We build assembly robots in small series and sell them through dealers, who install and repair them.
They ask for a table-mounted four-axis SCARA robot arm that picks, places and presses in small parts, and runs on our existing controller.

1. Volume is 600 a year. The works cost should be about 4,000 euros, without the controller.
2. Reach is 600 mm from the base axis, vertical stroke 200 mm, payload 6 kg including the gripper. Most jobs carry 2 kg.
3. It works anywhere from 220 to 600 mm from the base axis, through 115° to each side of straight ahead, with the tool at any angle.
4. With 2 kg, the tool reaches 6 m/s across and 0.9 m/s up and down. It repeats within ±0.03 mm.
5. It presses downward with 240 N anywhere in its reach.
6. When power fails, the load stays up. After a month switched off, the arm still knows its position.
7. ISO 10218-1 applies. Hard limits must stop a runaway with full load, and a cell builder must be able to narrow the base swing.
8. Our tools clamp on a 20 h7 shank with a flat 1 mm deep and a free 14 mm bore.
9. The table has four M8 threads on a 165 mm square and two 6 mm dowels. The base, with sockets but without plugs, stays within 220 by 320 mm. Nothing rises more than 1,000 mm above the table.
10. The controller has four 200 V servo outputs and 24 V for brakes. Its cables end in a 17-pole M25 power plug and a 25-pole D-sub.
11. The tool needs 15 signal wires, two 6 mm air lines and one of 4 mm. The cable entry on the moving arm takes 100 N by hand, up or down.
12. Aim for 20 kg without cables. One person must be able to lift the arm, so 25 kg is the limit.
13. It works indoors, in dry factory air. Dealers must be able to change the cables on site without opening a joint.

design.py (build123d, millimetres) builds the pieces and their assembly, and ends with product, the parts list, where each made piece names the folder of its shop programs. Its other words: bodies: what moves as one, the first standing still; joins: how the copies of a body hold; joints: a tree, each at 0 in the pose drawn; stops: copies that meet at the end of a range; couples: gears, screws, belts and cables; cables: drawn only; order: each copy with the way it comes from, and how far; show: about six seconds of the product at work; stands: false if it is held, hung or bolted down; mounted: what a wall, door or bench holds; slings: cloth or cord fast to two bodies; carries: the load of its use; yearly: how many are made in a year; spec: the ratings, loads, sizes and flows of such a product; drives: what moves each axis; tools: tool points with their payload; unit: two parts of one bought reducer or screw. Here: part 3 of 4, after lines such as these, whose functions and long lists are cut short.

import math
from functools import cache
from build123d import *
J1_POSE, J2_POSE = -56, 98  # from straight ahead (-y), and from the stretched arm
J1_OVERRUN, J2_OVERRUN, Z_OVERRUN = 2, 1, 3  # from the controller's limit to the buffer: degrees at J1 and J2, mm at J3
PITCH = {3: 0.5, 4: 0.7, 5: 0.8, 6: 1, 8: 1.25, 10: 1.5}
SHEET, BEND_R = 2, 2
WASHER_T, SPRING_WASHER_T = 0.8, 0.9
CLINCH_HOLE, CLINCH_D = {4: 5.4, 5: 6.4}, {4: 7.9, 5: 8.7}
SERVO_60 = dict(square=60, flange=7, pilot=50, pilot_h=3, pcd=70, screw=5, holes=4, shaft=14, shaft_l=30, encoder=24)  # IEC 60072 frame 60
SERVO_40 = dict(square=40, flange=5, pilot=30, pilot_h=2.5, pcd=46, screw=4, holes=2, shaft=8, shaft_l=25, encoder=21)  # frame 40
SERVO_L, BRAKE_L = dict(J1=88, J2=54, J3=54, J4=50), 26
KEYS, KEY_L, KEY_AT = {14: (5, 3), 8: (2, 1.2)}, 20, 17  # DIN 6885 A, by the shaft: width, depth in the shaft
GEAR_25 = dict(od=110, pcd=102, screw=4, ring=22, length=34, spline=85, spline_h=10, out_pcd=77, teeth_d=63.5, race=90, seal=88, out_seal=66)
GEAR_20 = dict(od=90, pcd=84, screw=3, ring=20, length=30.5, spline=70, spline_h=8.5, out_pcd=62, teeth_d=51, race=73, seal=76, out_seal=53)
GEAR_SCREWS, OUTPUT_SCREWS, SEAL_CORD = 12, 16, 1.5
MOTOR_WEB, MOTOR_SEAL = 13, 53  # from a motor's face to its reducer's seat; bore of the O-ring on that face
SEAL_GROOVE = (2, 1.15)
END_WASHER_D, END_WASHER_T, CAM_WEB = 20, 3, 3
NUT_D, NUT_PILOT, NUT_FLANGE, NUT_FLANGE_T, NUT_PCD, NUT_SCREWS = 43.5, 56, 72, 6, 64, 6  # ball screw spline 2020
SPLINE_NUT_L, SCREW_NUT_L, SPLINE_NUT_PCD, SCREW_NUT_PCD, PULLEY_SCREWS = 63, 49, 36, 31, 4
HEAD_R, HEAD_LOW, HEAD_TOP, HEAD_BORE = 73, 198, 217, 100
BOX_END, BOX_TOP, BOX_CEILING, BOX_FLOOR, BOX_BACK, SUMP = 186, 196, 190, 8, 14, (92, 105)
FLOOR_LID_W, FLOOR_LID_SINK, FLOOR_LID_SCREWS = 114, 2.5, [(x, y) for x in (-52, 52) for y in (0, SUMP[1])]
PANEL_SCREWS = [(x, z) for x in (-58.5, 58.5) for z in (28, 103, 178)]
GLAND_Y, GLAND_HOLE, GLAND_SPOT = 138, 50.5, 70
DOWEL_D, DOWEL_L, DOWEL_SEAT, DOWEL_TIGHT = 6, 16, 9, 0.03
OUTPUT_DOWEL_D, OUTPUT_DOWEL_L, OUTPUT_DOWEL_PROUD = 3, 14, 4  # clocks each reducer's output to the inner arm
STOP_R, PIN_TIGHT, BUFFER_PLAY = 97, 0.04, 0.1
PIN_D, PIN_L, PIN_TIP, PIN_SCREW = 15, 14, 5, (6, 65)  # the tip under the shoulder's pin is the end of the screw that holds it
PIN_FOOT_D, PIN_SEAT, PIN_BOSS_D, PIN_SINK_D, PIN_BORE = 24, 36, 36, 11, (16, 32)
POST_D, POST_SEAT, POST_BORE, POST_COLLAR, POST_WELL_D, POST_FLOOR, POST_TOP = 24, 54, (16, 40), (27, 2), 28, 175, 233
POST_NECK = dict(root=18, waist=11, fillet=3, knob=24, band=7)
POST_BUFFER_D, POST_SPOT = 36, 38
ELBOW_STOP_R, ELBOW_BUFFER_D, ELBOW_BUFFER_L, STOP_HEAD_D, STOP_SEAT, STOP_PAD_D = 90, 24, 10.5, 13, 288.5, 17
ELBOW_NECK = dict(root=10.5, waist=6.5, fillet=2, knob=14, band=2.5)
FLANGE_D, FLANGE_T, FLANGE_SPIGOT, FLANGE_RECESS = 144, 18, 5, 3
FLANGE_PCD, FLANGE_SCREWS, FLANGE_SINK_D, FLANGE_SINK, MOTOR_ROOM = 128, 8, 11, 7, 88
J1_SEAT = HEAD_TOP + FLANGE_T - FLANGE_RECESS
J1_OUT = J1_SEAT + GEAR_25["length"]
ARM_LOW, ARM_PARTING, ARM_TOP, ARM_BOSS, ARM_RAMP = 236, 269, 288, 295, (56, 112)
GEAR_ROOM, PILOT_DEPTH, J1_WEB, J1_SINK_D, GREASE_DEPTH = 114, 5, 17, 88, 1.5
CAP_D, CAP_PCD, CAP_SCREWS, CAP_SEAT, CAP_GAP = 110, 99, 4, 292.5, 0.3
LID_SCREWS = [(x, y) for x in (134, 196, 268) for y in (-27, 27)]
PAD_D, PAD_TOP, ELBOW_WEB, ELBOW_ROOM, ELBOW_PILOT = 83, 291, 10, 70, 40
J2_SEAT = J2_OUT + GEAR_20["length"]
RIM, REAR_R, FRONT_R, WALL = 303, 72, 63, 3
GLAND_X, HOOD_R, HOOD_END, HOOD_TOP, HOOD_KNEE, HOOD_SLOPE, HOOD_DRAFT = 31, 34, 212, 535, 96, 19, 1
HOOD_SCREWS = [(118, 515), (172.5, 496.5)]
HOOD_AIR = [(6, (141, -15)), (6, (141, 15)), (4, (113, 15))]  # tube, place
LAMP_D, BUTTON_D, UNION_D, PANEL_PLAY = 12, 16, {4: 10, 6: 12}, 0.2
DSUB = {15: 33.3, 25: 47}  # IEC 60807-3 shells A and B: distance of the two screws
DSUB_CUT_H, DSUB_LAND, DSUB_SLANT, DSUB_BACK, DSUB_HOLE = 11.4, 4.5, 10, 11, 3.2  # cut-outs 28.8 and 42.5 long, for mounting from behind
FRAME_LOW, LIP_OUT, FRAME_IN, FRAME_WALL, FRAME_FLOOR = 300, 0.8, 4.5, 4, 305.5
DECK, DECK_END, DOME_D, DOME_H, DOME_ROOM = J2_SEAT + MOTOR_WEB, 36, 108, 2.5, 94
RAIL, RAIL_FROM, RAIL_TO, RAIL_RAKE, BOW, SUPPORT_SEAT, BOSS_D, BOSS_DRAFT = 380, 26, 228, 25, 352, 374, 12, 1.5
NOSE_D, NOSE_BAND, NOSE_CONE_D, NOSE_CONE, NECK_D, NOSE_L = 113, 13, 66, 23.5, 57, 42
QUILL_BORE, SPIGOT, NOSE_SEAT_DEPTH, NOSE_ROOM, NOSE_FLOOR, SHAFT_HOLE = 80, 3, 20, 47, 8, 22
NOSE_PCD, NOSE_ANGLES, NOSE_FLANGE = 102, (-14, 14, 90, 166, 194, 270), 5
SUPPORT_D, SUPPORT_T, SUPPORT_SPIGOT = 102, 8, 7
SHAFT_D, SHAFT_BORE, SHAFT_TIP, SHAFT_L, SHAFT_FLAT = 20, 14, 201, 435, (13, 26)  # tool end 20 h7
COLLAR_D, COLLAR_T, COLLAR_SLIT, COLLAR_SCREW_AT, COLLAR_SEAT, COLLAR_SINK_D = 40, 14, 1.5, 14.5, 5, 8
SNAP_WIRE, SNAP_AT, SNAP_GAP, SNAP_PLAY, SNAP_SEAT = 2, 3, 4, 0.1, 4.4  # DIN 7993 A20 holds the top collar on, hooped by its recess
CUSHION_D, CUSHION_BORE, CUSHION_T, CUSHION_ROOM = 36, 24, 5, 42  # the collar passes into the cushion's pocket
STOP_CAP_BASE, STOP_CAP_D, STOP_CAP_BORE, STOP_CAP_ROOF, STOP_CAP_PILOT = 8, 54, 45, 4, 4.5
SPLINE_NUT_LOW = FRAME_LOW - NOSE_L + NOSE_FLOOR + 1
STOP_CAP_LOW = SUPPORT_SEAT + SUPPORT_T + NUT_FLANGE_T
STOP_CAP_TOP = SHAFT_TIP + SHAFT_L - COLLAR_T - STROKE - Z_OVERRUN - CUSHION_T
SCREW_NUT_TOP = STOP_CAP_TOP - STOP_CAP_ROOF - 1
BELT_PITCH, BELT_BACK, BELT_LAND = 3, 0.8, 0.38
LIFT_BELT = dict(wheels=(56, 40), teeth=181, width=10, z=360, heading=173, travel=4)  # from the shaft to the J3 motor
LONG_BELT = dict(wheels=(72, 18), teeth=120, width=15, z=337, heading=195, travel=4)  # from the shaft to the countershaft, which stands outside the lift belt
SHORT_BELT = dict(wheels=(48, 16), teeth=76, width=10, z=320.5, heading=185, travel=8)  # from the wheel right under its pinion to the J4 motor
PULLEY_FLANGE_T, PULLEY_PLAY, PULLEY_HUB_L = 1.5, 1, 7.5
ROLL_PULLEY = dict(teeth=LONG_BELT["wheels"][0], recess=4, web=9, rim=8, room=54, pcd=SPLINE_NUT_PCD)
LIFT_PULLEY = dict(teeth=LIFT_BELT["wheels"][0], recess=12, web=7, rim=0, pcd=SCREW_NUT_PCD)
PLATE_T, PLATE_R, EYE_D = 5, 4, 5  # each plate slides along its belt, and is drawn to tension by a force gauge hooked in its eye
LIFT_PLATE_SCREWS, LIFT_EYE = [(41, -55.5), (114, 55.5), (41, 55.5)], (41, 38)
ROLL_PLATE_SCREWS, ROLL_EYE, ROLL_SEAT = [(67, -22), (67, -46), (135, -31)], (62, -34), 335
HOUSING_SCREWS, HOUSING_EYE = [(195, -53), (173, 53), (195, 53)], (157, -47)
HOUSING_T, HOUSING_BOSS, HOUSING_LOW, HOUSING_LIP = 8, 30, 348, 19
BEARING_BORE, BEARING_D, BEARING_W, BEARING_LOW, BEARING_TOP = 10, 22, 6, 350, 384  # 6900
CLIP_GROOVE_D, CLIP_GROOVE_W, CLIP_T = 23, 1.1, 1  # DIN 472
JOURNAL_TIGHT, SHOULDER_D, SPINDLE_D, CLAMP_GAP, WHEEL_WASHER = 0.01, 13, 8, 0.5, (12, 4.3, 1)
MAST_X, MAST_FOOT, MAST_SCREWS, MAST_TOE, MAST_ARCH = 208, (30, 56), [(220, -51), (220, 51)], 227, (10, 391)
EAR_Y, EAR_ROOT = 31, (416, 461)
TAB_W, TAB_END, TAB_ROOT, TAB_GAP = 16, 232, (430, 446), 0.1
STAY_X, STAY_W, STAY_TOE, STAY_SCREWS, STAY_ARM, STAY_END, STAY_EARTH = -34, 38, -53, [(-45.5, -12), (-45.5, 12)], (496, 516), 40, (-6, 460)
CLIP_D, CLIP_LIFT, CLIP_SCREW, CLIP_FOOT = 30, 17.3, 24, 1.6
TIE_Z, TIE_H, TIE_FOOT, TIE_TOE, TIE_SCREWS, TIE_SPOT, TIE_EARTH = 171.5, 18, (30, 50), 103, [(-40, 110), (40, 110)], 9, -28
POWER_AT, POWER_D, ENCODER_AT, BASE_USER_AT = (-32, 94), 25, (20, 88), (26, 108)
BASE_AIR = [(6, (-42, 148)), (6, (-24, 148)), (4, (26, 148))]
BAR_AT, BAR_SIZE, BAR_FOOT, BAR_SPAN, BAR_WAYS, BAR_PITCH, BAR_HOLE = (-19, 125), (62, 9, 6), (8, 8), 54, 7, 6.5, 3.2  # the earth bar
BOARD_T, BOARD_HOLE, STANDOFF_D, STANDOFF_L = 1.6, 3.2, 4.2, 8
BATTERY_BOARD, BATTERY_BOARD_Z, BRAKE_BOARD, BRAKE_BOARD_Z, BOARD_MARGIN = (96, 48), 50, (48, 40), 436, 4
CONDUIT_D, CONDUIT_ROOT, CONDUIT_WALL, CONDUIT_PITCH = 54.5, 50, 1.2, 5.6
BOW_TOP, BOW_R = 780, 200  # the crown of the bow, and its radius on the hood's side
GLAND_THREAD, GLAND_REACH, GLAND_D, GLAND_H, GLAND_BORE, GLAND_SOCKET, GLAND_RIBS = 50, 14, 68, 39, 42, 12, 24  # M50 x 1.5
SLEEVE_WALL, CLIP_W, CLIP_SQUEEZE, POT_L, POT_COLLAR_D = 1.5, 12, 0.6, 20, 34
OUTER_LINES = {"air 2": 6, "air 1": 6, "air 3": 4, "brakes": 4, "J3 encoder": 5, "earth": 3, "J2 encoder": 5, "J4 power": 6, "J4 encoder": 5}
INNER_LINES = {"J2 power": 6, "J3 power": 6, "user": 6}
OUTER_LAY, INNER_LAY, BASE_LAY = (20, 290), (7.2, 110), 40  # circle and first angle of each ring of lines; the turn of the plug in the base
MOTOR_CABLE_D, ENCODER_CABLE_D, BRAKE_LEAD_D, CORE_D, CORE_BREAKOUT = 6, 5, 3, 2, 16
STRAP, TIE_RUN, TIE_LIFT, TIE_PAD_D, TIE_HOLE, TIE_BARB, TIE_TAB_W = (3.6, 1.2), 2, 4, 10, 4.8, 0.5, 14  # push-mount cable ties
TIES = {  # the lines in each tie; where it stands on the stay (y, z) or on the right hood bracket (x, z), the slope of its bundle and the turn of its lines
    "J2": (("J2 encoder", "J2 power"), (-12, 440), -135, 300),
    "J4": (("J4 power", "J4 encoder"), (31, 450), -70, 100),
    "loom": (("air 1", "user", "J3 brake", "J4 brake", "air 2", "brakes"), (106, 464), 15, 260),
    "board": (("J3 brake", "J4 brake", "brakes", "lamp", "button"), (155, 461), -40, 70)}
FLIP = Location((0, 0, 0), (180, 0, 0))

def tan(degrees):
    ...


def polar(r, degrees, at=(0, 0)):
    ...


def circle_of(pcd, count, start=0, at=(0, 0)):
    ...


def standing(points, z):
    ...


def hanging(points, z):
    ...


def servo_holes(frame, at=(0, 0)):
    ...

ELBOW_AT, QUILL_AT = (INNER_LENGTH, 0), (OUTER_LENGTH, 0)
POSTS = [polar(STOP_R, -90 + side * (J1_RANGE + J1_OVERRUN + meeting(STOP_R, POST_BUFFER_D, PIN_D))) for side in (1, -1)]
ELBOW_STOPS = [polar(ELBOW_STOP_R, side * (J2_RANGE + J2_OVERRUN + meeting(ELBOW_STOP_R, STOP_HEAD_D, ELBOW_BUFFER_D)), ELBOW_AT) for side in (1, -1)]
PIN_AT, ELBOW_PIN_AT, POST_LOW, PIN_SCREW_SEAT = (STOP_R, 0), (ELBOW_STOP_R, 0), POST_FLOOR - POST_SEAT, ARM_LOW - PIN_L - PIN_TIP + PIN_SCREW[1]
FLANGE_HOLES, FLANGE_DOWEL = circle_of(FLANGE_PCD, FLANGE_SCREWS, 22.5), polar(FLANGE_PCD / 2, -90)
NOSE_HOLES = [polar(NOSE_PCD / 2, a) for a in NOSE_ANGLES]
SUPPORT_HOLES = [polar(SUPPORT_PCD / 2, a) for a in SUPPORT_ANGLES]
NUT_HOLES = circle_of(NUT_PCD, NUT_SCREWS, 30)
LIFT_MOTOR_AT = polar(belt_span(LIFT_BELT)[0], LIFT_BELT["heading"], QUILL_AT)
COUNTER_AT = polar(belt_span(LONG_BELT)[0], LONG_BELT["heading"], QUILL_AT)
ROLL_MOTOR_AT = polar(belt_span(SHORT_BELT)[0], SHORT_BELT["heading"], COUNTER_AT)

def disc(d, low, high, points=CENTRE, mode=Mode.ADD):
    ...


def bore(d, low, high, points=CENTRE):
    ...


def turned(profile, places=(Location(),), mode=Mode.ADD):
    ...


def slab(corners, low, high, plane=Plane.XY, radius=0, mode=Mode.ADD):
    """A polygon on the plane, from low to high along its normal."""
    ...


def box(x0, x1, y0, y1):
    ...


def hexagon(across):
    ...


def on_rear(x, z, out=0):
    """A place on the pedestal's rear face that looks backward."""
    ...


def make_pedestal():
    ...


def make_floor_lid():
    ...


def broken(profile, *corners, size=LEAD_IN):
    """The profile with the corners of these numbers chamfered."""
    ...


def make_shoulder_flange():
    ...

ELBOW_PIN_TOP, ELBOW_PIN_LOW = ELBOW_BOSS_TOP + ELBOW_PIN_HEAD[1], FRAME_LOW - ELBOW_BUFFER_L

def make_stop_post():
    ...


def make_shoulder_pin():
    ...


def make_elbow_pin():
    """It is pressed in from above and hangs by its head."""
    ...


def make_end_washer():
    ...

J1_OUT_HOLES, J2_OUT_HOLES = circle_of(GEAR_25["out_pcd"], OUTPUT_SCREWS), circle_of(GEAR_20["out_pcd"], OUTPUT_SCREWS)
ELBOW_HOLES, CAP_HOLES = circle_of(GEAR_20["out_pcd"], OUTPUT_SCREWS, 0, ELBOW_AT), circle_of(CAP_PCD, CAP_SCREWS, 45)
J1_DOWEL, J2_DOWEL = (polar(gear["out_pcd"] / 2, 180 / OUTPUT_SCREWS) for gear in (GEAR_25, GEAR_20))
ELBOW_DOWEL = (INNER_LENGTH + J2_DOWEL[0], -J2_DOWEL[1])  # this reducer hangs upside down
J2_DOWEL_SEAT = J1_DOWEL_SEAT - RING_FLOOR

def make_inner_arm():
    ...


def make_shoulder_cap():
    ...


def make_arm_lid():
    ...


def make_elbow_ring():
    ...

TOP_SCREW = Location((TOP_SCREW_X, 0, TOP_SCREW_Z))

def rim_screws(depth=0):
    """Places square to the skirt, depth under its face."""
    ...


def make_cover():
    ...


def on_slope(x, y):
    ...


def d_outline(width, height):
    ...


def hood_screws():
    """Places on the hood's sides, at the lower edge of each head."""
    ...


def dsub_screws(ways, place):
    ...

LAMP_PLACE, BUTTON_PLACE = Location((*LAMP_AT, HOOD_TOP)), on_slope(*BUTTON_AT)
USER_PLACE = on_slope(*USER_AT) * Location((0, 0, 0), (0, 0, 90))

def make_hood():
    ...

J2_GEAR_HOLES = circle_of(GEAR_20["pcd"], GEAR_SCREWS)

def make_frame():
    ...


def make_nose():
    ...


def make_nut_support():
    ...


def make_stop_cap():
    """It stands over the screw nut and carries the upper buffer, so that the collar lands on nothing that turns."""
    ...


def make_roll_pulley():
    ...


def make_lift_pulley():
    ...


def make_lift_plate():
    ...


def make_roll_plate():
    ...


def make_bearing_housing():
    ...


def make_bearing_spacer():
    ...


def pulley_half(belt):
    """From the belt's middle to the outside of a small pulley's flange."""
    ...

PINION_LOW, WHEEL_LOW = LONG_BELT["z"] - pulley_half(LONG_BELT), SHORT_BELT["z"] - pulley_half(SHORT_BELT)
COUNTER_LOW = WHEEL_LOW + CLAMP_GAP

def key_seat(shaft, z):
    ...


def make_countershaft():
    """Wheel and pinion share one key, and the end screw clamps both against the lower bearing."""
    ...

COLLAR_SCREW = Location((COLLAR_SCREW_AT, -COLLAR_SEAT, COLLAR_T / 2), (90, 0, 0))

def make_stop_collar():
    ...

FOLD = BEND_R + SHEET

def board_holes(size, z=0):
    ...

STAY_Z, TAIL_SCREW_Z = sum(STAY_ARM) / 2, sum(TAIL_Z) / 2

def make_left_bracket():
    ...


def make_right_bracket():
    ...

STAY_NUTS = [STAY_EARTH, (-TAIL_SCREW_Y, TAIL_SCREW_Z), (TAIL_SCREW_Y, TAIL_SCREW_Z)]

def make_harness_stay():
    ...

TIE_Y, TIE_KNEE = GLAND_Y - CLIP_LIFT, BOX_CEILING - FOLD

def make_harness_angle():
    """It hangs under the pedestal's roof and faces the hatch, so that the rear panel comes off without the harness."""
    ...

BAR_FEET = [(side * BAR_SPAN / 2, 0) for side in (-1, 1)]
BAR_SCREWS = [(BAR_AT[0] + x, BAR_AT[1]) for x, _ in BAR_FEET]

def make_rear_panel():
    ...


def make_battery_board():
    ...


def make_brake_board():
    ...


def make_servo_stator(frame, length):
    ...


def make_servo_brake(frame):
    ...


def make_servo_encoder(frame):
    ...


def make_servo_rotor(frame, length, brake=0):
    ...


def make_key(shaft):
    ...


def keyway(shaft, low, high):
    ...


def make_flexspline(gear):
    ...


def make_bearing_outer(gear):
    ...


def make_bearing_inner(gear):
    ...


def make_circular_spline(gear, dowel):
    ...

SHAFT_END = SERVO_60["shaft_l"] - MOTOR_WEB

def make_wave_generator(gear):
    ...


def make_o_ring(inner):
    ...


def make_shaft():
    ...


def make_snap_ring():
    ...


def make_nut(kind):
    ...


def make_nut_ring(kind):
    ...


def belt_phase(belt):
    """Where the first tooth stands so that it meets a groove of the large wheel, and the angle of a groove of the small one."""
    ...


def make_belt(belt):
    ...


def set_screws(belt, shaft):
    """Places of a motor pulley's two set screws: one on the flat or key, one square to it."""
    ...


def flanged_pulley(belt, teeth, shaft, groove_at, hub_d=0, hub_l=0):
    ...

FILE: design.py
def make_motor_pulley(belt, frame, groove_at):
    shaft, half = frame["shaft"], pulley_half(belt)
    with BuildPart() as pulley:
        flanged_pulley(belt, belt["wheels"][1], shaft, groove_at, 2 * shaft, PULLEY_HUB_L)
        if frame is SERVO_60:
            keyway(shaft, -half - PULLEY_HUB_L, half)
        turned(box(0, 2, -6, shaft), set_screws(belt, shaft), Mode.SUBTRACT)
    return pulley.part


def make_counter_wheel():
    teeth, half = SHORT_BELT["wheels"][0], pulley_half(SHORT_BELT)
    with BuildPart() as wheel:
        flanged_pulley(SHORT_BELT, teeth, SPINDLE_D, 180 / teeth)
        keyway(SPINDLE_D, -half, half)
    return wheel.part


def make_counter_pinion():
    half, reach = pulley_half(LONG_BELT), BEARING_LOW - LONG_BELT["z"]
    with BuildPart() as pinion:
        flanged_pulley(LONG_BELT, LONG_BELT["wheels"][1], SPINDLE_D, -belt_phase(LONG_BELT)[1], SHOULDER_D, reach - half)
        keyway(SPINDLE_D, -reach, half)
    return pinion.part


@cache
def make_sleeve(outer, inner, length):
    """Buffers, cushions, washers, bearing rings and standoffs."""
    with BuildPart() as sleeve:
        turned(box(inner / 2, outer / 2, 0, length))
    return sleeve.part


def make_elbow_buffer():
    """It is pushed over the pin's knob and closes behind it, round the neck."""
    knob, waist, band = (ELBOW_NECK["knob"] + BUFFER_PLAY) / 2, ELBOW_NECK["waist"] / 2 + 1, ELBOW_NECK["band"]
    with BuildPart() as buffer:
        turned([(knob, 0), (ELBOW_BUFFER_D / 2, 0), (ELBOW_BUFFER_D / 2, ELBOW_BUFFER_L), (waist, ELBOW_BUFFER_L), (waist, band + knob - waist), (knob, band)])
    return buffer.part


@cache
def make_clinch_nut(m):
    with BuildPart() as nut:
        disc(CLINCH_D[m], 0, 2)
        disc(CLINCH_HOLE[m], -0.9, 0)
        bore(m, -0.9, 2)
    return nut.part


def make_dowel(d, length):
    with BuildPart() as dowel:
        turned(broken(box(0, d / 2, 0, length), 1, 2, size=d / 10))
    return dowel.part


def make_circlip():
    with BuildPart() as clip:
        turned(box(CLIP_GROOVE_D / 2 - 2.2, CLIP_GROOVE_D / 2, 0, CLIP_T))
        slab(box(0, CLIP_GROOVE_D, -2.5, 2.5), 0, CLIP_T, mode=Mode.SUBTRACT)
    return clip.part


CAP_HEAD = {3: (5.5, 2.5), 4: (7, 3), 5: (8.5, 4), 6: (10, 5), 8: (13, 6)}  # head, key


@cache
def make_screw(m, length, head="cap"):
    d, key = CAP_HEAD[m]
    tip = [(0, -length), (0.39 * m, -length), (m / 2, 0.12 * m - length)]
    top, profile = {
        "cap": (m, [(m / 2, 0), (d / 2, 0), (d / 2, 0.9 * m), (d / 2 - 0.1 * m, m)]),
        "button": (0.55 * m, [(m / 2, 0), (0.95 * m, 0), (0.95 * m, 0.08 * m), (0.8 * m, 0.3 * m), (0.42 * m, 0.55 * m)]),
        "sunk": (0, [(m / 2, -0.62 * m), (1.12 * m, 0)]),
        "set": (0, [(m / 2, 0)]),
    }[head]
    with BuildPart() as screw:
        turned([*tip, *profile, (0, top)])
        slab(hexagon(key if head == "cap" else 0.55 * m), top - 0.45 * m, top, mode=Mode.SUBTRACT)
    return screw.part


@cache
def make_hex_nut(d, across, high):
    with BuildPart() as nut:
        slab(hexagon(across), 0, high)
        bore(d, 0, high)
    return nut.part


def make_gland():
    """A swivel fitting for the conduit, with a ribbed union nut."""
    r = GLAND_D / 2
    with BuildPart() as gland:
        turned([(GLAND_BORE / 2, -GLAND_REACH), (GLAND_THREAD / 2, -GLAND_REACH), (GLAND_THREAD / 2, 0), (r - 1.5, 0), (r - 1.5, 7), (r - 3, 7), (r - 3, 9), (r - 1.5, 9), (r - 1.5, GLAND_H - 2),
                (r - 3.5, GLAND_H), (CONDUIT_D / 2 + 0.1, GLAND_H), (CONDUIT_D / 2 + 0.1, GLAND_SOCKET), (GLAND_BORE / 2, GLAND_SOCKET)])
        with BuildSketch(Plane.XY.offset(9)):
            with PolarLocations(r - 1.5, GLAND_RIBS):
                Rectangle(3, 4.5)
        extrude(amount=GLAND_H - 12)
        lock, bore_r = GLAND_SOCKET + CONDUIT_PITCH, CONDUIT_D / 2 + 0.1
        turned([(bore_r, lock - 0.9), (bore_r, lock + 0.9), (bore_r - 0.8, lock + 0.3), (bore_r - 0.8, lock - 0.3)])  # lock ring, in the first groove
    return gland.part


def make_gland_nut():
    with BuildPart() as nut:
        turned(box(GLAND_THREAD / 2, 30, 0, 7))
        bore(4, 0, 7, circle_of(61, 6))
    return nut.part


INNER = Location((0, 0, 0), (0, 0, J1_POSE - 90))
OUTER = INNER * Location((*ELBOW_AT, 0), (0, 0, J2_POSE))
QUILL = OUTER * Location((*QUILL_AT, 0))
BOW_WAY = (OUTER * Location((GLAND_X, 0, 0))).position - Vector(0, GLAND_Y, 0)
BOW_PLACE = Location((0, GLAND_Y, 0), (0, 0, math.degrees(math.atan2(BOW_WAY.Y, BOW_WAY.X))))


def bow(start, end):
    """The way from a height at the base gland over to a height at the hood's."""
    far, rise = BOW_WAY.length, BOW_WAY.length - BOW_R
    with BuildLine(Plane.XZ) as path:
        Line((0, start), (0, BOW_TOP - rise))
        RadiusArc((0, BOW_TOP - rise), (rise, BOW_TOP), rise)
        RadiusArc((rise, BOW_TOP), (far, BOW_TOP - BOW_R), BOW_R)
        Line((far, BOW_TOP - BOW_R), (far, end))
    return path.wire()


def make_conduit():
    path = bow(BOX_TOP + GLAND_SOCKET, HOOD_TOP + GLAND_SOCKET)
    ribs = round(path.length / CONDUIT_PITCH)
    rows = [((k + step) / ribs, d) for k in range(ribs) for step, d in ((0, CONDUIT_ROOT), (0.2, CONDUIT_D), (0.8, CONDUIT_D))] + [(1, CONDUIT_ROOT)]
    planes = [Plane(path.position_at(t), x_dir=(0, 1, 0), z_dir=path.tangent_at(t)) for t, _ in rows]
    outside, inside = ([Wire.make_circle(d / 2 - wall, plane) for plane, (_, d) in zip(planes, rows)] for wall in (0, CONDUIT_WALL))
    ends = [Face(outside[k], [inside[k]]) for k in (0, -1)]
    return Solid(Shell([*Shell.make_loft(outside, True).faces(), *Shell.make_loft(inside, True).faces(), *ends])).fix()


LINES = OUTER_LINES | INNER_LINES
LAY = dict(zip(LINES, circle_of(OUTER_LAY[0], len(OUTER_LINES), OUTER_LAY[1]) + circle_of(INNER_LAY[0], len(INNER_LINES), INNER_LAY[1])))
POTS = [Location((0, GLAND_Y, TIE_Z), (0, 0, BASE_LAY)) * FLIP, OUTER * Location((GLAND_X, 0, STAY_Z))]

def make_harness():  # between its two potted ends the lines are left undrawn
    waist, collar, groove, end = (CLIP_D + CLIP_SQUEEZE) / 2, POT_COLLAR_D / 2, CLIP_W / 2 + BUFFER_PLAY, POT_L / 2
    with BuildPart() as harness:
        with BuildSketch(Plane.XY.offset(TIE_Z + end - 1)) as section:
            Circle(CLIP_D / 2)
            Circle(CLIP_D / 2 - SLEEVE_WALL, mode=Mode.SUBTRACT)
        sweep(section.sketch, bow(TIE_Z + end - 1, STAY_Z + end - 1))
        for pot in (BOW_PLACE.inverse() * place for place in POTS):
            turned([(0, -end), (collar, -end), (collar, -groove), (waist, -groove), (waist, groove), (collar, groove), (collar, end), (0, end)], [pot])
            for name, d in LINES.items():
                turned(box(0, d / 2, -end, end), [pot * Location((*LAY[name], 0))], Mode.SUBTRACT)
    return harness.part


def bundle(tie):
    """The radius of a tie that is drawn tight round its lines, each of which touches the strap and its two neighbours, and the place of each line."""
    names, _, _, turn = TIES[tie]
    radii = [LINES.get(name, BRAKE_LEAD_D) / 2 for name in names]
    pairs = list(zip(radii, radii[1:] + radii[:1]))
    low, high = max(a + b for a, b in pairs), 2 * sum(radii)
    for _ in range(40):
        r = (low + high) / 2
        steps = [2 * math.degrees(math.asin(math.sqrt(a * b / (r - a) / (r - b)))) for a, b in pairs]
        low, high = (r, high) if sum(steps) > 360 else (low, r)
    return r, {name: polar(r - radii[k], turn + sum(steps[:k])) for k, name in enumerate(names)}


def tie_loop(r):
    """The middle of a tie's loop, with z along the bundle."""
    return Location((0, 0, TIE_LIFT + r), (0, 90, 0))


def make_cable_tie(tie):
    """Its barb snaps into a hole of the sheet, and its pad holds the lines off the metal."""
    r, stem = bundle(tie)[0], TIE_HOLE / 2 - 0.05
    with BuildPart() as cable_tie:
        turned([(0, 1.5), (TIE_PAD_D / 2, 1.5), (TIE_PAD_D / 2, 0), (stem, 0), (stem, -SHEET), (stem + TIE_BARB, -SHEET), (stem / 2, -SHEET - 4), (0, -SHEET - 4)])
        slab(box(-3, 3, -3, 3), 0, TIE_LIFT - 0.1)
        turned(box(r, r + STRAP[1], -STRAP[0] / 2, STRAP[0] / 2), [tie_loop(r)])  # the loop is drawn round
    return cable_tie.part


def make_p_clip():
    r = CLIP_D / 2
    with BuildPart() as clip:
        with BuildSketch(Plane.XZ):
            with Locations((0, CLIP_LIFT)):
                Circle(CLIP_LIFT)
            Rectangle(CLIP_SCREW + 6, CLIP_FOOT, align=(Align.MIN, Align.MIN))
            with Locations((0, CLIP_LIFT)):
                Circle(r, mode=Mode.SUBTRACT)
        extrude(amount=CLIP_W / 2, both=True)
        bore(5.3, 0, CLIP_FOOT, [(CLIP_SCREW, 0)])
    return clip.part


LUG_T, LUG_L = 0.8, 18


def make_earth_lug():
    with BuildPart() as lug:
        disc(8.5, 0, LUG_T)
        slab(box(0, 9, -1.7, 1.7), 0, LUG_T)
        turned(box(0, 2.4, 8, LUG_L), [Location((0, 0, 2.5), (0, 90, 0))])
        bore(4.3, 0, LUG_T)
    return lug.part


BAR_HOLES = [((k - (BAR_WAYS - 1) / 2) * BAR_PITCH, 0) for k in range(BAR_WAYS)]
BAR_TOP = BAR_FOOT[1] + BAR_SIZE[2]


def make_earth_bar():
    """It stands on two tapped feet; each way takes one wire under a clamping screw of its own."""
    length, width, _ = BAR_SIZE
    with BuildPart() as bar:
        slab(box(-length / 2, length / 2, -width / 2, width / 2), BAR_FOOT[1], BAR_TOP)
        disc(BAR_FOOT[0], 0, BAR_FOOT[1], BAR_FEET)
        bore(4, 0, BAR_FOOT[1], BAR_FEET)
        bore(BAR_HOLE, BAR_FOOT[1], BAR_TOP, BAR_HOLES)
        turned([(0, 0), (2, 0), (2, 2), (2.75, 2), (2.75, 4.5), (0, 4.5)], [Location((x, width / 2, BAR_TOP - BAR_SIZE[2] / 2), (-90, 0, 0)) for x, _ in BAR_HOLES])
    return bar.part


DSUB_INSERT = 4


def make_dsub(ways):
    """It lies against the back of its panel; the jack screws go into two threaded inserts."""
    span = DSUB[ways]
    screws = [(-span / 2, 0), (span / 2, 0)]
    with BuildPart() as socket:
        slab(box(-span / 2 - 3, span / 2 + 3, -6.25, 6.25), -1, 0, radius=1)
        slab(d_outline(span - 8, 8), 0, 6, radius=2)
        slab(d_outline(span - 5, 10.7), -DSUB_BACK, -1, radius=2.5)
        disc(5, -DSUB_INSERT, -1, screws)
        bore(3, -DSUB_INSERT, 0, screws)
        bore(1.1, 2, 6, [((k - (ways - 1) / 2) * 1.385, 1.42 * (-1) ** k) for k in range(ways)])
    return socket.part


def make_jack_screw():
    with BuildPart() as screw:
        slab(hexagon(4.75), 0, 4.8)
        disc(3, -SHEET - DSUB_INSERT, 0)
        bore(2.5, 1, 4.8)
    return screw.part


UNION_BACK, BUTTON_BACK, LAMP_BACK, POWER_BACK, POWER_THREAD = 18, 26, 24, 18, 8


def make_air_union(tube):
    d = UNION_D[tube]
    with BuildPart() as union:
        slab(hexagon(d + 2), 0, 5)
        turned([(0, -UNION_BACK), (d / 2, -UNION_BACK), (d / 2, 11), (d / 2 - 2, 11), (d / 2 - 2, 13), (d / 2, 13), (d / 2, 14.5), (0, 14.5)])
        bore(tube - 2, -UNION_BACK, 15)
        bore(tube, 3, 15)
        bore(tube, -UNION_BACK, -6)
    return union.part


def make_button():
    with BuildPart() as button:
        turned([(0, -BUTTON_BACK), (7, -BUTTON_BACK), (7, -15), (BUTTON_D / 2, -15), (BUTTON_D / 2, 0), (9.5, 0), (9.5, 8), (8.5, 9), (6.5, 9), (6.5, 12), (6, 12.5), (0, 12.5)])
    return button.part


def make_lamp():
    with BuildPart() as lamp:
        turned([(0, -LAMP_BACK), (LAMP_D / 2, -LAMP_BACK), (LAMP_D / 2, 0), (7.5, 0), (7.5, 4), (6, 5), (6, 12), (4.5, 14), (0, 14.5)])
    return lamp.part


def make_power_socket():
    with BuildPart() as socket:
        slab(hexagon(30), -4, 0)
        disc(POWER_D, -POWER_BACK, POWER_THREAD)
        disc(23, POWER_THREAD, 22)
        bore(19, 10, 22)
        disc(1.5, 10, 18, circle_of(14, 12) + circle_of(6.5, 5))
        slab(box(-1, 1, 8.5, 10), 10, 20)  # key
    return socket.part


# ---- Where things sit


def raised(z, place=(0, 0)):
    return Location((*place, z))


def facing(origin, x_dir, z_dir):
    return Location(Plane(origin, x_dir=x_dir, z_dir=z_dir))


ROLL_TURN = 90  # the J4 motor's sockets face the elbow
J1_MOTOR, J2_MOTOR = Location((0, 0, J1_SEAT - MOTOR_WEB), (0, 0, -90)), OUTER * raised(DECK) * FLIP
J3_MOTOR, J4_MOTOR = OUTER * raised(RAIL + PLATE_T, LIFT_MOTOR_AT) * FLIP, OUTER * raised(ROLL_SEAT + PLATE_T, ROLL_MOTOR_AT) * FLIP * Rot(Z=ROLL_TURN)
J1_GEAR, J2_GEAR = J1_MOTOR * raised(MOTOR_WEB), J2_MOTOR * raised(MOTOR_WEB)
J1_OUTPUT, J2_OUTPUT = INNER * raised(J1_SEAT), INNER * raised(J2_SEAT, ELBOW_AT) * FLIP
KEY_SEAT, COUNTER = key_seat(SERVO_60["shaft"], KEY_AT), OUTER * raised(0, COUNTER_AT)
COUNTER_KEY = COUNTER * key_seat(SPINDLE_D, PINION_LOW)
SCREW_NUT_LOW, SPLINE_NUT_TOP = SCREW_NUT_TOP - SCREW_NUT_L, SPLINE_NUT_LOW + SPLINE_NUT_L
LOW_COLLAR, TOP_COLLAR = QUILL * raised(FRAME_LOW - NOSE_L - Z_OVERRUN) * FLIP, QUILL * raised(SHAFT_TIP + SHAFT_L - COLLAR_T)
LIFT_DRIVER, ROLL_DRIVER = J3_MOTOR * raised(RAIL + PLATE_T - LIFT_BELT["z"]), J4_MOTOR * raised(ROLL_SEAT + PLATE_T - SHORT_BELT["z"])
PULLEY_SET_SCREWS = [LIFT_DRIVER * p for p in set_screws(LIFT_BELT, SERVO_60["shaft"])] + [ROLL_DRIVER * p for p in set_screws(SHORT_BELT, SERVO_40["shaft"])]
PLATE_SCREWS = standing(ROLL_PLATE_SCREWS, ROLL_SEAT + PLATE_T) + standing(LIFT_PLATE_SCREWS, RAIL + PLATE_T)
BEARING_SEATS = [OUTER * raised(z, COUNTER_AT) for z in (BEARING_LOW, BEARING_TOP - BEARING_W)]
PANEL = Location((0, BOX_END + SHEET, 0), (90, 0, 0))
BOARD_SEATS = [PANEL * raised(0, (0, BATTERY_BOARD_Z)), OUTER * facing((MAST_X + SHEET, 0, BRAKE_BOARD_Z), (0, -1, 0), (-1, 0, 0))]
STANDOFFS = [seat * raised(0, hole) for seat, size in zip(BOARD_SEATS, (BATTERY_BOARD, BRAKE_BOARD)) for hole in board_holes(size)]
CLIPS = [facing((0, TIE_Y, TIE_Z), (1, 0, 0), (0, 1, 0)), OUTER * facing((GLAND_X, CLIP_LIFT, STAY_Z), (-1, 0, 0), (0, -1, 0))]
LUGS = [facing((TIE_EARTH, TIE_Y, TIE_Z), (0, 0, -1), (0, 1, 0)), OUTER * facing((STAY_X - SHEET, *STAY_EARTH), (0, 1, 0), (-1, 0, 0))]
GLANDS = [(raised(BOX_TOP, (0, GLAND_Y)), BOX_TOP - BOX_CEILING), (OUTER * raised(HOOD_TOP, (GLAND_X, 0)), WALL)]  # place, wall
UNIONS = {tube: [(on_rear(*p, SHEET), SHEET) for d, p in BASE_AIR if d == tube] + [(OUTER * on_slope(*p), WALL) for d, p in HOOD_AIR if d == tube] for tube in UNION_D}
DSUBS = [(25, on_rear(*ENCODER_AT)), (15, on_rear(*BASE_USER_AT)), (15, OUTER * USER_PLACE * raised(-SHEET))]
JACKS = [screw * raised(SHEET) for ways, place in DSUBS for screw in dsub_screws(ways, place)]
POWER_PLACE, THIN_NUT, EARTH_BAR = on_rear(*POWER_AT), 3, PANEL * raised(SHEET, BAR_AT)


def tie_place(tie):
    """In the outer arm, on the stay's front or inside the right hood bracket, with x along the bundle."""
    _, (u, z), slope, _ = TIES[tie]
    along, up = polar(1, slope)
    return facing((STAY_X, u, z), (0, along, up), (1, 0, 0)) if tie == "J2" else facing((u, SHEET - EAR_Y, z), (along, 0, up), (0, 1, 0))


def behind(place, wall):
    return place * raised(-wall) * FLIP


TAIL_SCREWS = [OUTER * Location((STAY_X - FOLD, *at), (0, -90, 0)) for at in STAY_NUTS[1:]]
SMALL_NUTS = [  # harness angle, stay, right and left hood bracket
    *[behind(p, SHEET) for p in [*standing(TIE_SCREWS, BOX_CEILING), *LUGS]],
    *[behind(p, 2 * SHEET) for p in TAIL_SCREWS],
    *[behind(OUTER * Location((x, side * EAR_Y, z), (-90 * side, 0, 0)), SHEET) for side in (-1, 1) for x, z in HOOD_SCREWS],
    behind(OUTER * TOP_SCREW, WALL + TAB_GAP + SHEET),
]


def belt_place(belt, wheel):
    return OUTER * Location((*wheel, belt["z"]), (0, 0, belt["heading"]))


if __name__ == "__main__":
    encoder_60 = make_servo_encoder(SERVO_60)
    key, end_washer, post, collar, washer = make_key(SERVO_60["shaft"]), make_end_washer(), make_stop_post(), make_stop_collar(), make_sleeve(9, 4.3, WASHER_T)
    gland, gland_nut, clip, lug, jack_screw, dsub_15 = make_gland(), make_gland_nut(), make_p_clip(), make_earth_lug(), make_jack_screw(), make_dsub(15)
    union_6, union_4 = make_air_union(6), make_air_union(4)
    assembly = Compound(children=[
        Location() * make_pedestal(),  # Pedestal-1
        Location((0, 0, FLOOR_LID_SINK), (0, 180, 0)) * make_floor_lid(),  # Floor lid-1
        *[p * make_screw(3, 8, "sunk") for p in hanging(FLOOR_LID_SCREWS, FLOOR_LID_SINK - SHEET)],  # Floor screw
        raised(HEAD_TOP - DOWEL_SEAT, FLANGE_DOWEL) * make_dowel(DOWEL_D, DOWEL_L),  # Flange dowel-1
        raised(HEAD_TOP) * make_shoulder_flange(),  # Shoulder flange-1
        *[p * make_screw(6, 25) for p in standing(FLANGE_HOLES, HEAD_TOP + FLANGE_T - FLANGE_SINK)],  # Flange screw
        *[p * post for p in standing(POSTS, POST_LOW)],  # Stop post
        *[p * make_sleeve(POST_BUFFER_D, POST_NECK["knob"] + BUFFER_PLAY, POST_TOP - BOX_TOP) for p in standing(POSTS, BOX_TOP)],  # Post buffer
        J1_MOTOR * make_servo_stator(SERVO_60, SERVO_L["J1"]),  # J1 stator-1
        J1_MOTOR * make_servo_rotor(SERVO_60, SERVO_L["J1"]),  # J1 rotor-1
        J1_MOTOR * raised(-SERVO_L["J1"]) * encoder_60,  # J1 encoder-1
        J2_MOTOR * make_servo_stator(SERVO_60, SERVO_L["J2"]),  # J2 stator-1
        J2_MOTOR * make_servo_rotor(SERVO_60, SERVO_L["J2"]),  # J2 rotor-1
        J2_MOTOR * raised(-SERVO_L["J2"]) * encoder_60,  # J2 encoder-1
        *[motor * raised(SEAL_GROOVE[1] / 2) * make_o_ring(MOTOR_SEAL) for motor in (J1_MOTOR, J2_MOTOR)],  # Motor seal
        *[motor * p * make_screw(5, 14) for motor in (J1_MOTOR, J2_MOTOR) for p in hanging(servo_holes(SERVO_60), -SERVO_60["flange"])],  # Arm motor screw
        *[motor * KEY_SEAT * key for motor in (J1_MOTOR, J2_MOTOR, J3_MOTOR)],  # Key
        *[gear * raised(SHAFT_END + CAM_WEB) * end_washer for gear in (J1_GEAR, J2_GEAR)],  # End washer
        *[gear * raised(SHAFT_END + CAM_WEB + END_WASHER_T) * make_screw(5, 16) for gear in (J1_GEAR, J2_GEAR)],  # End screw
        J1_GEAR * make_flexspline(GEAR_25),  # J1 flexspline-1
        J1_GEAR * make_bearing_outer(GEAR_25),  # J1 bearing outer ring-1
        J1_GEAR * make_wave_generator(GEAR_25),  # J1 wave generator-1
        J1_OUTPUT * make_bearing_inner(GEAR_25),  # J1 bearing inner ring-1
        J1_OUTPUT * make_circular_spline(GEAR_25, J1_DOWEL),  # J1 circular spline-1
        J1_GEAR * raised(SEAL_GROOVE[1] / 2) * make_o_ring(GEAR_25["seal"]),  # J1 flexspline seal-1
        J1_OUTPUT * raised(GEAR_25["length"] - SEAL_GROOVE[1] / 2) * make_o_ring(GEAR_25["out_seal"]),  # J1 output seal-1
        *[J1_GEAR * p * make_screw(4, 30) for p in standing(circle_of(GEAR_25["pcd"], GEAR_SCREWS), GEAR_25["ring"])],  # J1 reducer screw
        INNER * make_inner_arm(),  # Inner arm-1
        *[INNER * p * make_dowel(OUTPUT_DOWEL_D, OUTPUT_DOWEL_L) for p in (raised(J1_OUT - OUTPUT_DOWEL_PROUD, J1_DOWEL), raised(PAD_TOP - J2_DOWEL_SEAT, ELBOW_DOWEL))],  # Output dowel
        *[INNER * p * make_screw(4, 35) for p in standing(J1_OUT_HOLES, J1_OUT + J1_WEB)],  # J1 output screw
        INNER * raised(CAP_SEAT) * make_shoulder_cap(),  # Shoulder cap-1
        *[INNER * p * make_screw(3, 8, "sunk") for p in standing(CAP_HOLES, CAP_SEAT + SHEET)],  # Cap screw
        INNER * raised(ARM_LOW + SHEET) * FLIP * make_arm_lid(),  # Arm lid-1
        *[INNER * p * make_screw(3, 8, "sunk") for p in hanging(LID_SCREWS, ARM_LOW)],  # Lid screw
        INNER * raised(ARM_LOW + PIN_SEAT, PIN_AT) * FLIP * make_shoulder_pin(),  # Shoulder stop pin-1
        INNER * raised(PIN_SCREW_SEAT, PIN_AT) * make_screw(*PIN_SCREW),  # Shoulder pin screw-1
        *[INNER * p * make_screw(8, 30) for p in standing(ELBOW_STOPS, STOP_SEAT)],  # Elbow stop screw
        INNER * raised(PAD_TOP, ELBOW_AT) * make_elbow_ring(),  # Elbow ring-1
        *[INNER * p * make_screw(3, 30) for p in hanging(ELBOW_HOLES, PAD_TOP - ELBOW_WEB)],  # J2 output screw
        J2_GEAR * make_flexspline(GEAR_20),  # J2 flexspline-1
        J2_GEAR * make_bearing_outer(GEAR_20),  # J2 bearing outer ring-1
        J2_GEAR * make_wave_generator(GEAR_20),  # J2 wave generator-1
        J2_OUTPUT * make_bearing_inner(GEAR_20),  # J2 bearing inner ring-1
        J2_OUTPUT * make_circular_spline(GEAR_20, J2_DOWEL),  # J2 circular spline-1
        J2_GEAR * raised(SEAL_GROOVE[1] / 2) * make_o_ring(GEAR_20["seal"]),  # J2 flexspline seal-1
        J2_OUTPUT * raised(GEAR_20["length"] - SEAL_GROOVE[1] / 2) * make_o_ring(GEAR_20["out_seal"]),  # J2 output seal-1
        *[J2_GEAR * p * make_screw(3, 30) for p in standing(J2_GEAR_HOLES, GEAR_20["ring"])],  # J2 reducer screw
        OUTER * make_frame(),  # Outer arm frame-1
        OUTER * raised(ELBOW_PIN_TOP, ELBOW_PIN_AT) * FLIP * make_elbow_pin(),  # Elbow stop pin-1
        OUTER * raised(ELBOW_PIN_LOW, ELBOW_PIN_AT) * make_elbow_buffer(),  # Elbow buffer-1
        QUILL * raised(FRAME_LOW) * make_nose(),  # Nose-1
        *[QUILL * p * make_screw(4, 12) for p in hanging(NOSE_HOLES, FRAME_LOW - NOSE_FLANGE)],  # Nose screw
        QUILL * raised(SPLINE_NUT_LOW) * make_nut("spline"),  # Spline nut-1
        QUILL * raised(SPLINE_NUT_LOW) * make_nut_ring("spline"),  # Spline nut flange-1
        QUILL * raised(SPLINE_NUT_TOP) * make_roll_pulley(),  # Roll pulley-1
        *[QUILL * p * make_screw(5, 16) for p in standing(circle_of(SPLINE_NUT_PCD, PULLEY_SCREWS), SPLINE_NUT_TOP + ROLL_PULLEY["web"])],  # Roll pulley screw
        QUILL * raised(SUPPORT_SEAT) * make_nut_support(),  # Nut support-1
        *[QUILL * p * make_screw(4, 16) for p in standing(SUPPORT_HOLES, SUPPORT_SEAT + SUPPORT_T)],  # Support screw
        QUILL * raised(SCREW_NUT_LOW) * make_nut("screw"),  # Screw nut-1
        QUILL * raised(SCREW_NUT_LOW) * make_nut_ring("screw"),  # Screw nut flange-1
        QUILL * raised(SCREW_NUT_LOW) * FLIP * make_lift_pulley(),  # Lift pulley-1
        *[QUILL * p * make_screw(5, 14) for p in hanging(circle_of(SCREW_NUT_PCD, PULLEY_SCREWS), SCREW_NUT_LOW - LIFT_PULLEY["web"])],  # Lift pulley screw
        *[QUILL * p * make_screw(4, 12) for p in standing(NUT_HOLES, FRAME_LOW + SPIGOT + NUT_FLANGE_T)],  # Nut flange screw
        QUILL * raised(STOP_CAP_LOW) * make_stop_cap(),  # Stop cap-1
        *[QUILL * p * make_screw(4, 20) for p in standing(NUT_HOLES, STOP_CAP_LOW + STOP_CAP_BASE)],  # Stop cap screw
        QUILL * raised(SHAFT_TIP) * make_shaft(),  # Shaft-1
        *[p * collar for p in (LOW_COLLAR, TOP_COLLAR)],  # Stop collar
        *[p * COLLAR_SCREW * make_screw(4, 12) for p in (LOW_COLLAR, TOP_COLLAR)],  # Collar screw
        QUILL * raised(SHAFT_TIP + SHAFT_L - SNAP_AT) * make_snap_ring(),  # Snap ring-1
        *[QUILL * raised(z) * make_sleeve(CUSHION_D, CUSHION_BORE, CUSHION_T) for z in (FRAME_LOW - NOSE_L, STOP_CAP_TOP)],  # Cushion
        OUTER * raised(RAIL) * make_lift_plate(),  # Lift motor plate-1
        OUTER * raised(ROLL_SEAT) * make_roll_plate(),  # Roll motor plate-1
        *[OUTER * p * washer for p in standing(HOUSING_SCREWS, RAIL + HOUSING_T) + PLATE_SCREWS],  # Washer
        *[OUTER * p * raised(WASHER_T) * make_screw(4, 12) for p in PLATE_SCREWS],  # Plate screw
        J3_MOTOR * make_servo_stator(SERVO_60, SERVO_L["J3"]),  # J3 stator-1
        J3_MOTOR * make_servo_rotor(SERVO_60, SERVO_L["J3"], BRAKE_L),  # J3 rotor-1
        J3_MOTOR * raised(-SERVO_L["J3"]) * make_servo_brake(SERVO_60),  # J3 brake-1
        J3_MOTOR * raised(-SERVO_L["J3"] - BRAKE_L) * encoder_60,  # J3 encoder-1
        *[J3_MOTOR * p * make_screw(5, 12) for p in hanging(servo_holes(SERVO_60), -SERVO_60["flange"])],  # J3 motor screw
        J4_MOTOR * make_servo_stator(SERVO_40, SERVO_L["J4"]),  # J4 stator-1
        J4_MOTOR * make_servo_rotor(SERVO_40, SERVO_L["J4"], BRAKE_L),  # J4 rotor-1
        J4_MOTOR * raised(-SERVO_L["J4"]) * make_servo_brake(SERVO_40),  # J4 brake-1
        J4_MOTOR * raised(-SERVO_L["J4"] - BRAKE_L) * make_servo_encoder(SERVO_40),  # J4 encoder-1
        *[J4_MOTOR * p * make_screw(4, 10) for p in hanging(servo_holes(SERVO_40), -SERVO_40["flange"])],  # J4 motor screw
        OUTER * raised(RAIL) * make_bearing_housing(),  # Bearing housing-1
        *[OUTER * p * make_screw(4, 16) for p in standing(HOUSING_SCREWS, RAIL + HOUSING_T + WASHER_T)],  # Housing screw
        COUNTER * raised(COUNTER_LOW) * make_countershaft(),  # Countershaft-1
        *[p * make_sleeve(13.8, BEARING_BORE, BEARING_W) for p in BEARING_SEATS],  # Bearing inner ring
        *[p * make_sleeve(BEARING_D, 13.9, BEARING_W) for p in BEARING_SEATS],  # Bearing outer ring
        BEARING_SEATS[0] * raised(BEARING_W) * make_bearing_spacer(),  # Bearing spacer-1
        OUTER * raised(BEARING_TOP, COUNTER_AT) * make_circlip(),  # Circlip-1
        COUNTER_KEY * make_key(SPINDLE_D),  # Countershaft key-1
        COUNTER * raised(LONG_BELT["z"]) * FLIP * make_counter_pinion(),  # Countershaft pinion-1
        COUNTER * raised(SHORT_BELT["z"]) * make_counter_wheel(),  # Countershaft wheel-1
        COUNTER * raised(WHEEL_LOW) * FLIP * make_sleeve(*WHEEL_WASHER),  # Wheel washer-1
        COUNTER * raised(WHEEL_LOW - WHEEL_WASHER[2]) * FLIP * make_screw(4, 8),  # Wheel screw-1
        LIFT_DRIVER * make_motor_pulley(LIFT_BELT, SERVO_60, -belt_phase(LIFT_BELT)[1]),  # J3 motor pulley-1
        ROLL_DRIVER * make_motor_pulley(SHORT_BELT, SERVO_40, -belt_phase(SHORT_BELT)[1] - ROLL_TURN),  # J4 motor pulley-1
        *[p * make_screw(4, 4, "set") for p in PULLEY_SET_SCREWS],  # Set screw
        belt_place(LIFT_BELT, QUILL_AT) * make_belt(LIFT_BELT),  # Lift belt-1
        belt_place(LONG_BELT, QUILL_AT) * make_belt(LONG_BELT),  # Long roll belt-1
        belt_place(SHORT_BELT, COUNTER_AT) * make_belt(SHORT_BELT),  # Short roll belt-1
        OUTER * make_left_bracket(),  # Left hood bracket-1
        OUTER * make_right_bracket(),  # Right hood bracket-1
        OUTER * make_harness_stay(),  # Harness stay-1
        *[OUTER * p * make_screw(4, 8) for p in standing(MAST_SCREWS, RAIL + SHEET) + standing(STAY_SCREWS, DECK + SHEET)],  # Bracket screw
        *[p * make_screw(4, 8) for p in TAIL_SCREWS],  # Tail screw
        OUTER * make_cover(),  # Cover-1
        *[OUTER * p * make_screw(4, 10, "button") for p in rim_screws()],  # Rim screw
        OUTER * TOP_SCREW * make_screw(4, 8, "button"),  # Top screw-1
        OUTER * make_hood(),  # Panel hood-1
        *[OUTER * p * make_screw(4, 8, "button") for p in hood_screws()],  # Hood screw
        OUTER * LAMP_PLACE * make_lamp(),  # Power lamp-1
        OUTER * behind(LAMP_PLACE, WALL) * make_hex_nut(LAMP_D, LAMP_D + 2, THIN_NUT),  # Lamp nut-1
        OUTER * BUTTON_PLACE * make_button(),  # Brake button-1
        OUTER * behind(BUTTON_PLACE, WALL) * make_hex_nut(BUTTON_D, BUTTON_D + 3, THIN_NUT),  # Button nut-1
        PANEL * make_rear_panel(),  # Rear panel-1

        *[on_rear(*p, SHEET) * make_screw(4, 10, "button") for p in PANEL_SCREWS],  # Panel screw
        Location() * make_harness_angle(),  # Harness angle-1
        *[p * make_screw(4, 12, "button") for p in standing(TIE_SCREWS, BOX_TOP)],  # Angle screw
        POWER_PLACE * make_power_socket(),  # Power socket-1
        POWER_PLACE * raised(SHEET) * make_hex_nut(POWER_D, POWER_D + 5, THIN_NUT),  # Socket nut-1
        DSUBS[0][1] * make_dsub(25),  # Encoder socket-1
        *[p * dsub_15 for _, p in DSUBS[1:]],  # User socket
        *[p * jack_screw for p in JACKS],  # Jack screw
        *[p * union_6 for p, _ in UNIONS[6]],  # Air union 6
        *[behind(*p) * make_hex_nut(UNION_D[6], UNION_D[6] + 2, THIN_NUT) for p in UNIONS[6]],  # Union nut 6
        *[p * union_4 for p, _ in UNIONS[4]],  # Air union 4
        *[behind(*p) * make_hex_nut(UNION_D[4], UNION_D[4] + 2, THIN_NUT) for p in UNIONS[4]],  # Union nut 4
        *[p * make_sleeve(STANDOFF_D, 3, STANDOFF_L) for p in STANDOFFS],  # Standoff
        BOARD_SEATS[0] * raised(STANDOFF_L) * make_battery_board(),  # Battery board-1
        BOARD_SEATS[1] * raised(STANDOFF_L) * make_brake_board(),  # Brake board-1
        *[p * raised(STANDOFF_L + BOARD_T) * make_screw(3, 6) for p in STANDOFFS],  # Board screw
        *[p * clip for p in CLIPS],  # Harness clip
        *[behind(p * raised(0, (CLIP_SCREW, 0)), SHEET) * make_clinch_nut(5) for p in CLIPS],  # Clinch nut
        *[p * make_clinch_nut(4) for p in SMALL_NUTS],  # Small clinch nut
        *[p * raised(CLIP_FOOT, (CLIP_SCREW, 0)) * make_screw(5, 8) for p in CLIPS],  # Clip screw
        *[p * lug for p in LUGS],  # Earth lug
        *[p * raised(LUG_T) * make_sleeve(7.6, 4.1, SPRING_WASHER_T) for p in LUGS],  # Earth washer
        *[p * raised(LUG_T + SPRING_WASHER_T) * make_screw(4, 8) for p in LUGS],  # Earth screw
        EARTH_BAR * make_earth_bar(),  # Earth bar-1
        *[on_rear(*p, SHEET) * make_screw(4, 8, "button") for p in BAR_SCREWS],  # Earth bar screw
        *[OUTER * tie_place(tie) * make_cable_tie("J2") for tie in ("J2", "J4")],  # Motor lead tie
        OUTER * tie_place("loom") * make_cable_tie("loom"),  # Loom tie-1
        OUTER * tie_place("board") * make_cable_tie("board"),  # Brake lead tie-1
        *[p * gland for p, _ in GLANDS],  # Conduit gland
        *[behind(*p) * gland_nut for p in GLANDS],  # Gland nut
        BOW_PLACE * make_conduit(),  # Conduit-1
        BOW_PLACE * make_harness(),  # Harness-1
    ])


# ---- The product


def many(name, count, first=1):
    return [f"{name}-{k}" for k in range(first, first + count)]


def one(*names):
    return [f"{name}-1" for name in names]


def spot(place, x=0, y=0, z=0):
    return [round(v, 3) for v in (place * Location((x, y, z))).position]


def way(place, x=0, y=0, z=1):
    return [round(a - b, 4) for a, b in zip((place * Location((x, y, z))).position, place.position)]


def made(folder, material, finish):
    return {"folder": folder, "material": material, "finish": finish}


def bought(name, material, finish, grams, threads=(), **more):
    return {"bought": name, "material": material, "finish": finish, "grams": grams, **({"threads": list(threads)} if threads else {}), **more}


def standard(name, finish="blackened steel"):
    return {"bought": name, "finish": finish}


def thread(d, z0, z1, place=Location(), pitch=None, male=False):
    return {"male": male, "d": d, "pitch": pitch or PITCH[d], "from": spot(place, z=z0), "to": spot(place, z=z1)}


def servo(axis, rating, frame, stator, rotor, encoder, brake=0, holding=""):
    name = f"AC servo motor {rating}, 3000 rpm rated and 6000 at most, 200 V, shaft seal, absolute encoder" + f", 24 V spring brake {holding}" * bool(brake)
    end = [thread(5, frame["shaft_l"], frame["shaft_l"] - 12)] if frame is SERVO_60 else []
    return {f"{axis} stator": bought(name, "aluminium", "black paint", stator), f"{axis} rotor": bought(name, "steel", "bright steel", rotor, end),
            f"{axis} encoder": bought(name, "PBT-GF30", "dark grey plastic", encoder), **({f"{axis} brake": bought(name, "steel", "dark grey paint", brake)} if brake else {})}


def reducer(axis, size, torque, gear, grams):
    name, top = f"strain wave reducer, hat type, size {size}, 50 to 1, {torque} N m, with crossed roller bearing and dowel hole", gear["length"] - gear["spline_h"]
    taps = [thread(gear["screw"], top, top - 10, p) for p in standing(circle_of(gear["out_pcd"], OUTPUT_SCREWS), 0)]
    parts = ("flexspline", "bearing outer ring", "bearing inner ring", "circular spline", "wave generator")
    return {f"{axis} {part}": bought(name, "alloy steel", "bright steel", g, taps * (part == "bearing inner ring")) for part, g in zip(parts, grams)} | {
        f"{axis} {part} seal": standard(f"ORING {gear[key]}x{SEAL_CORD}", "black rubber") for part, key in (("flexspline", "seal"), ("output", "out_seal"))}


def pulley_piece(belt, wheel, shaft, grams, material="aluminium 6061", finish="aluminium"):
    """The pulleys on the motors have a hub with set screws, those on the countershaft a keyway."""
    screws = set_screws(belt, shaft) if wheel == 1 and belt is not LONG_BELT else []
    taps = [thread(4, shaft / 2 - math.hypot(*tuple(p.position)[:2]), shaft - math.hypot(*tuple(p.position)[:2]), p) for p in screws]
    return bought(f"timing pulley 3GT, {belt['wheels'][wheel]} teeth, {belt['width']} mm belt, bore {shaft}" + ", keyway" * (not screws), material, finish, grams, taps)


def dsub_piece(ways, grams):
    taps = [thread(3, 0, -DSUB_INSERT, p) for p in dsub_screws(ways, Location())]
    return bought(f"D-sub connector, {ways} poles, 5 A, crimp contacts, M3 inserts", "zinc steel", "tin", grams, taps)


def belt_ratio(belt):
    return belt["wheels"][0] / belt["wheels"][1]


def belt_piece(belt):
    length, width = belt["teeth"] * BELT_PITCH, belt["width"]
    return bought(f"timing belt 3GT, round-tooth 3 mm, {width} wide, endless, {length} long, {belt['teeth']} teeth", "rubber", "black rubber", round(length * width / 460, 1), flexible=True)


def panel_fitting(name, nut, text, finish, grams, d, pitch, reach, material="brass"):
    """A part that goes through a panel, and its thin nut."""
    return {name: bought(text, material, finish, grams, [thread(d, 0, -reach, pitch=pitch, male=True)]),
            nut: bought(f"panel nut M{d} x {pitch}", "brass", "nickel", round(d / 8, 1), [thread(d, 0, THIN_NUT, pitch=pitch)])}


def put(*copies, by=(0, 0, 1), travel=60):
    return {"put": [c for group in copies for c in ([group] if isinstance(group, str) else group)], "from": list(by), "travel": travel}


def each(copies, places, travel=30):
    return [put(copy, by=way(place), travel=travel) for copy, place in zip(copies, places)]


def clinched(first, count):
    return each(many("Small clinch nut", count, first), SMALL_NUTS[first - 1:], 15)


def clipped(k, **more):
    """The screws of the harness clip and of the earth lug at one end of the conduit."""
    copies = [f"{name}-{k}" for name in ("Clip screw", "Earth lug", "Earth washer", "Earth screw")]
    return [step | more for step in each(copies, [CLIPS[k - 1]] + [LUGS[k - 1]] * 3, 90)]


def laid(copy, how="wound"):
    return {"put": [copy], "in_place": how}


def gear_parts(axis):
    return one(*(f"{axis} {part}" for part in ("flexspline", "bearing outer ring", "bearing inner ring", "circular spline", "wave generator")))


def motor_parts(axis):
    return one(f"{axis} stator", f"{axis} rotor", f"{axis} encoder")


def turning(name, on, moves, place, **more):
    return {"name": name, "type": "hinge", "on": on, "moves": moves, "at": spot(place), "axis": [0, 0, 1], **more}


DOWN, REARWARD = (0, 0, -1), (0, 1, 0)
BALL_SCREW = "ball screw spline 20 x 20 with two rotating nuts, 435 long"
PALE, GREY, WHITE = "#d6d7da paint", "#b4b5b9 paint", "#f3f3f5 plastic"
HOOD_PARTS = one("Panel hood", "Power lamp", "Lamp nut", "Brake button", "Button nut") + ["User socket-2", "Air union 4-2", "Union nut 4-2", "Conduit gland-2", "Gland nut-2"] + [
    *many("Jack screw", 2, 5), *many("Air union 6", 2, 3), *many("Union nut 6", 2, 3)]
NUT_SHEETS = ["Harness angle-1"] * 3 + ["Harness stay-1"] * 3 + ["Right hood bracket-1"] * 2 + ["Left hood bracket-1"] * 3
TIE_PIECES = ("Motor lead tie", "Loom tie", "Brake lead tie")
TIE_COPIES = many(TIE_PIECES[0], 2) + one(*TIE_PIECES[1:])
SLOPE, BOARD_SIDE = way(OUTER * USER_PLACE), way(BOARD_SEATS[1])
UNDER_SLOPE, FORWARD = [-v for v in SLOPE], (0, -1, 0)


def lead(d, colour, body, place, *corners):
    """A cable along straight runs, bent round each corner at four diameters or as wide as the runs allow."""
    points = [Vector(spot(place, *corner)) for corner in corners]
    runs = [b - a for a, b in zip(points, points[1:])]
    wish = [0, *(4 * d * tan(a.get_angle(b) / 2) for a, b in zip(runs, runs[1:])), 0]
    share = [min(1, run.length / (a + b)) for run, a, b in zip(runs, wish, wish[1:])]
    reach = [0, *(w * min(a, b) for w, a, b in zip(wish[1:], share, share[1:])), 0]
    through = []
    for k, run in enumerate(runs):
        u = run.normalized()
        for p in (points[k] + u * reach[k], points[k + 1] - u * reach[k + 1]):
            if not through or math.dist(p, through[-1][1]) > 1:
                through.append([body, [round(v, 2) for v in p], [round(v, 3) for v in u]])
    return {"d": d, "finish": colour, "through": through}


def in_arm(place):
    return OUTER.inverse() * place


def tied(name, tie, before, after):
    """A line's straight run through a tie."""
    r, places = bundle(tie)
    return [spot(tie_place(tie) * tie_loop(r), *places[name], z) for z in (-TIE_RUN - before, -TIE_RUN, TIE_RUN, TIE_RUN + after)]


def base_lead(d, colour, start, first, corners, end, last):
    """From one place to another, with a straight run out of each along its z."""
    return lead(d, colour, "base", Location(), spot(start), spot(start, z=first), *corners, spot(end, z=last), spot(end))
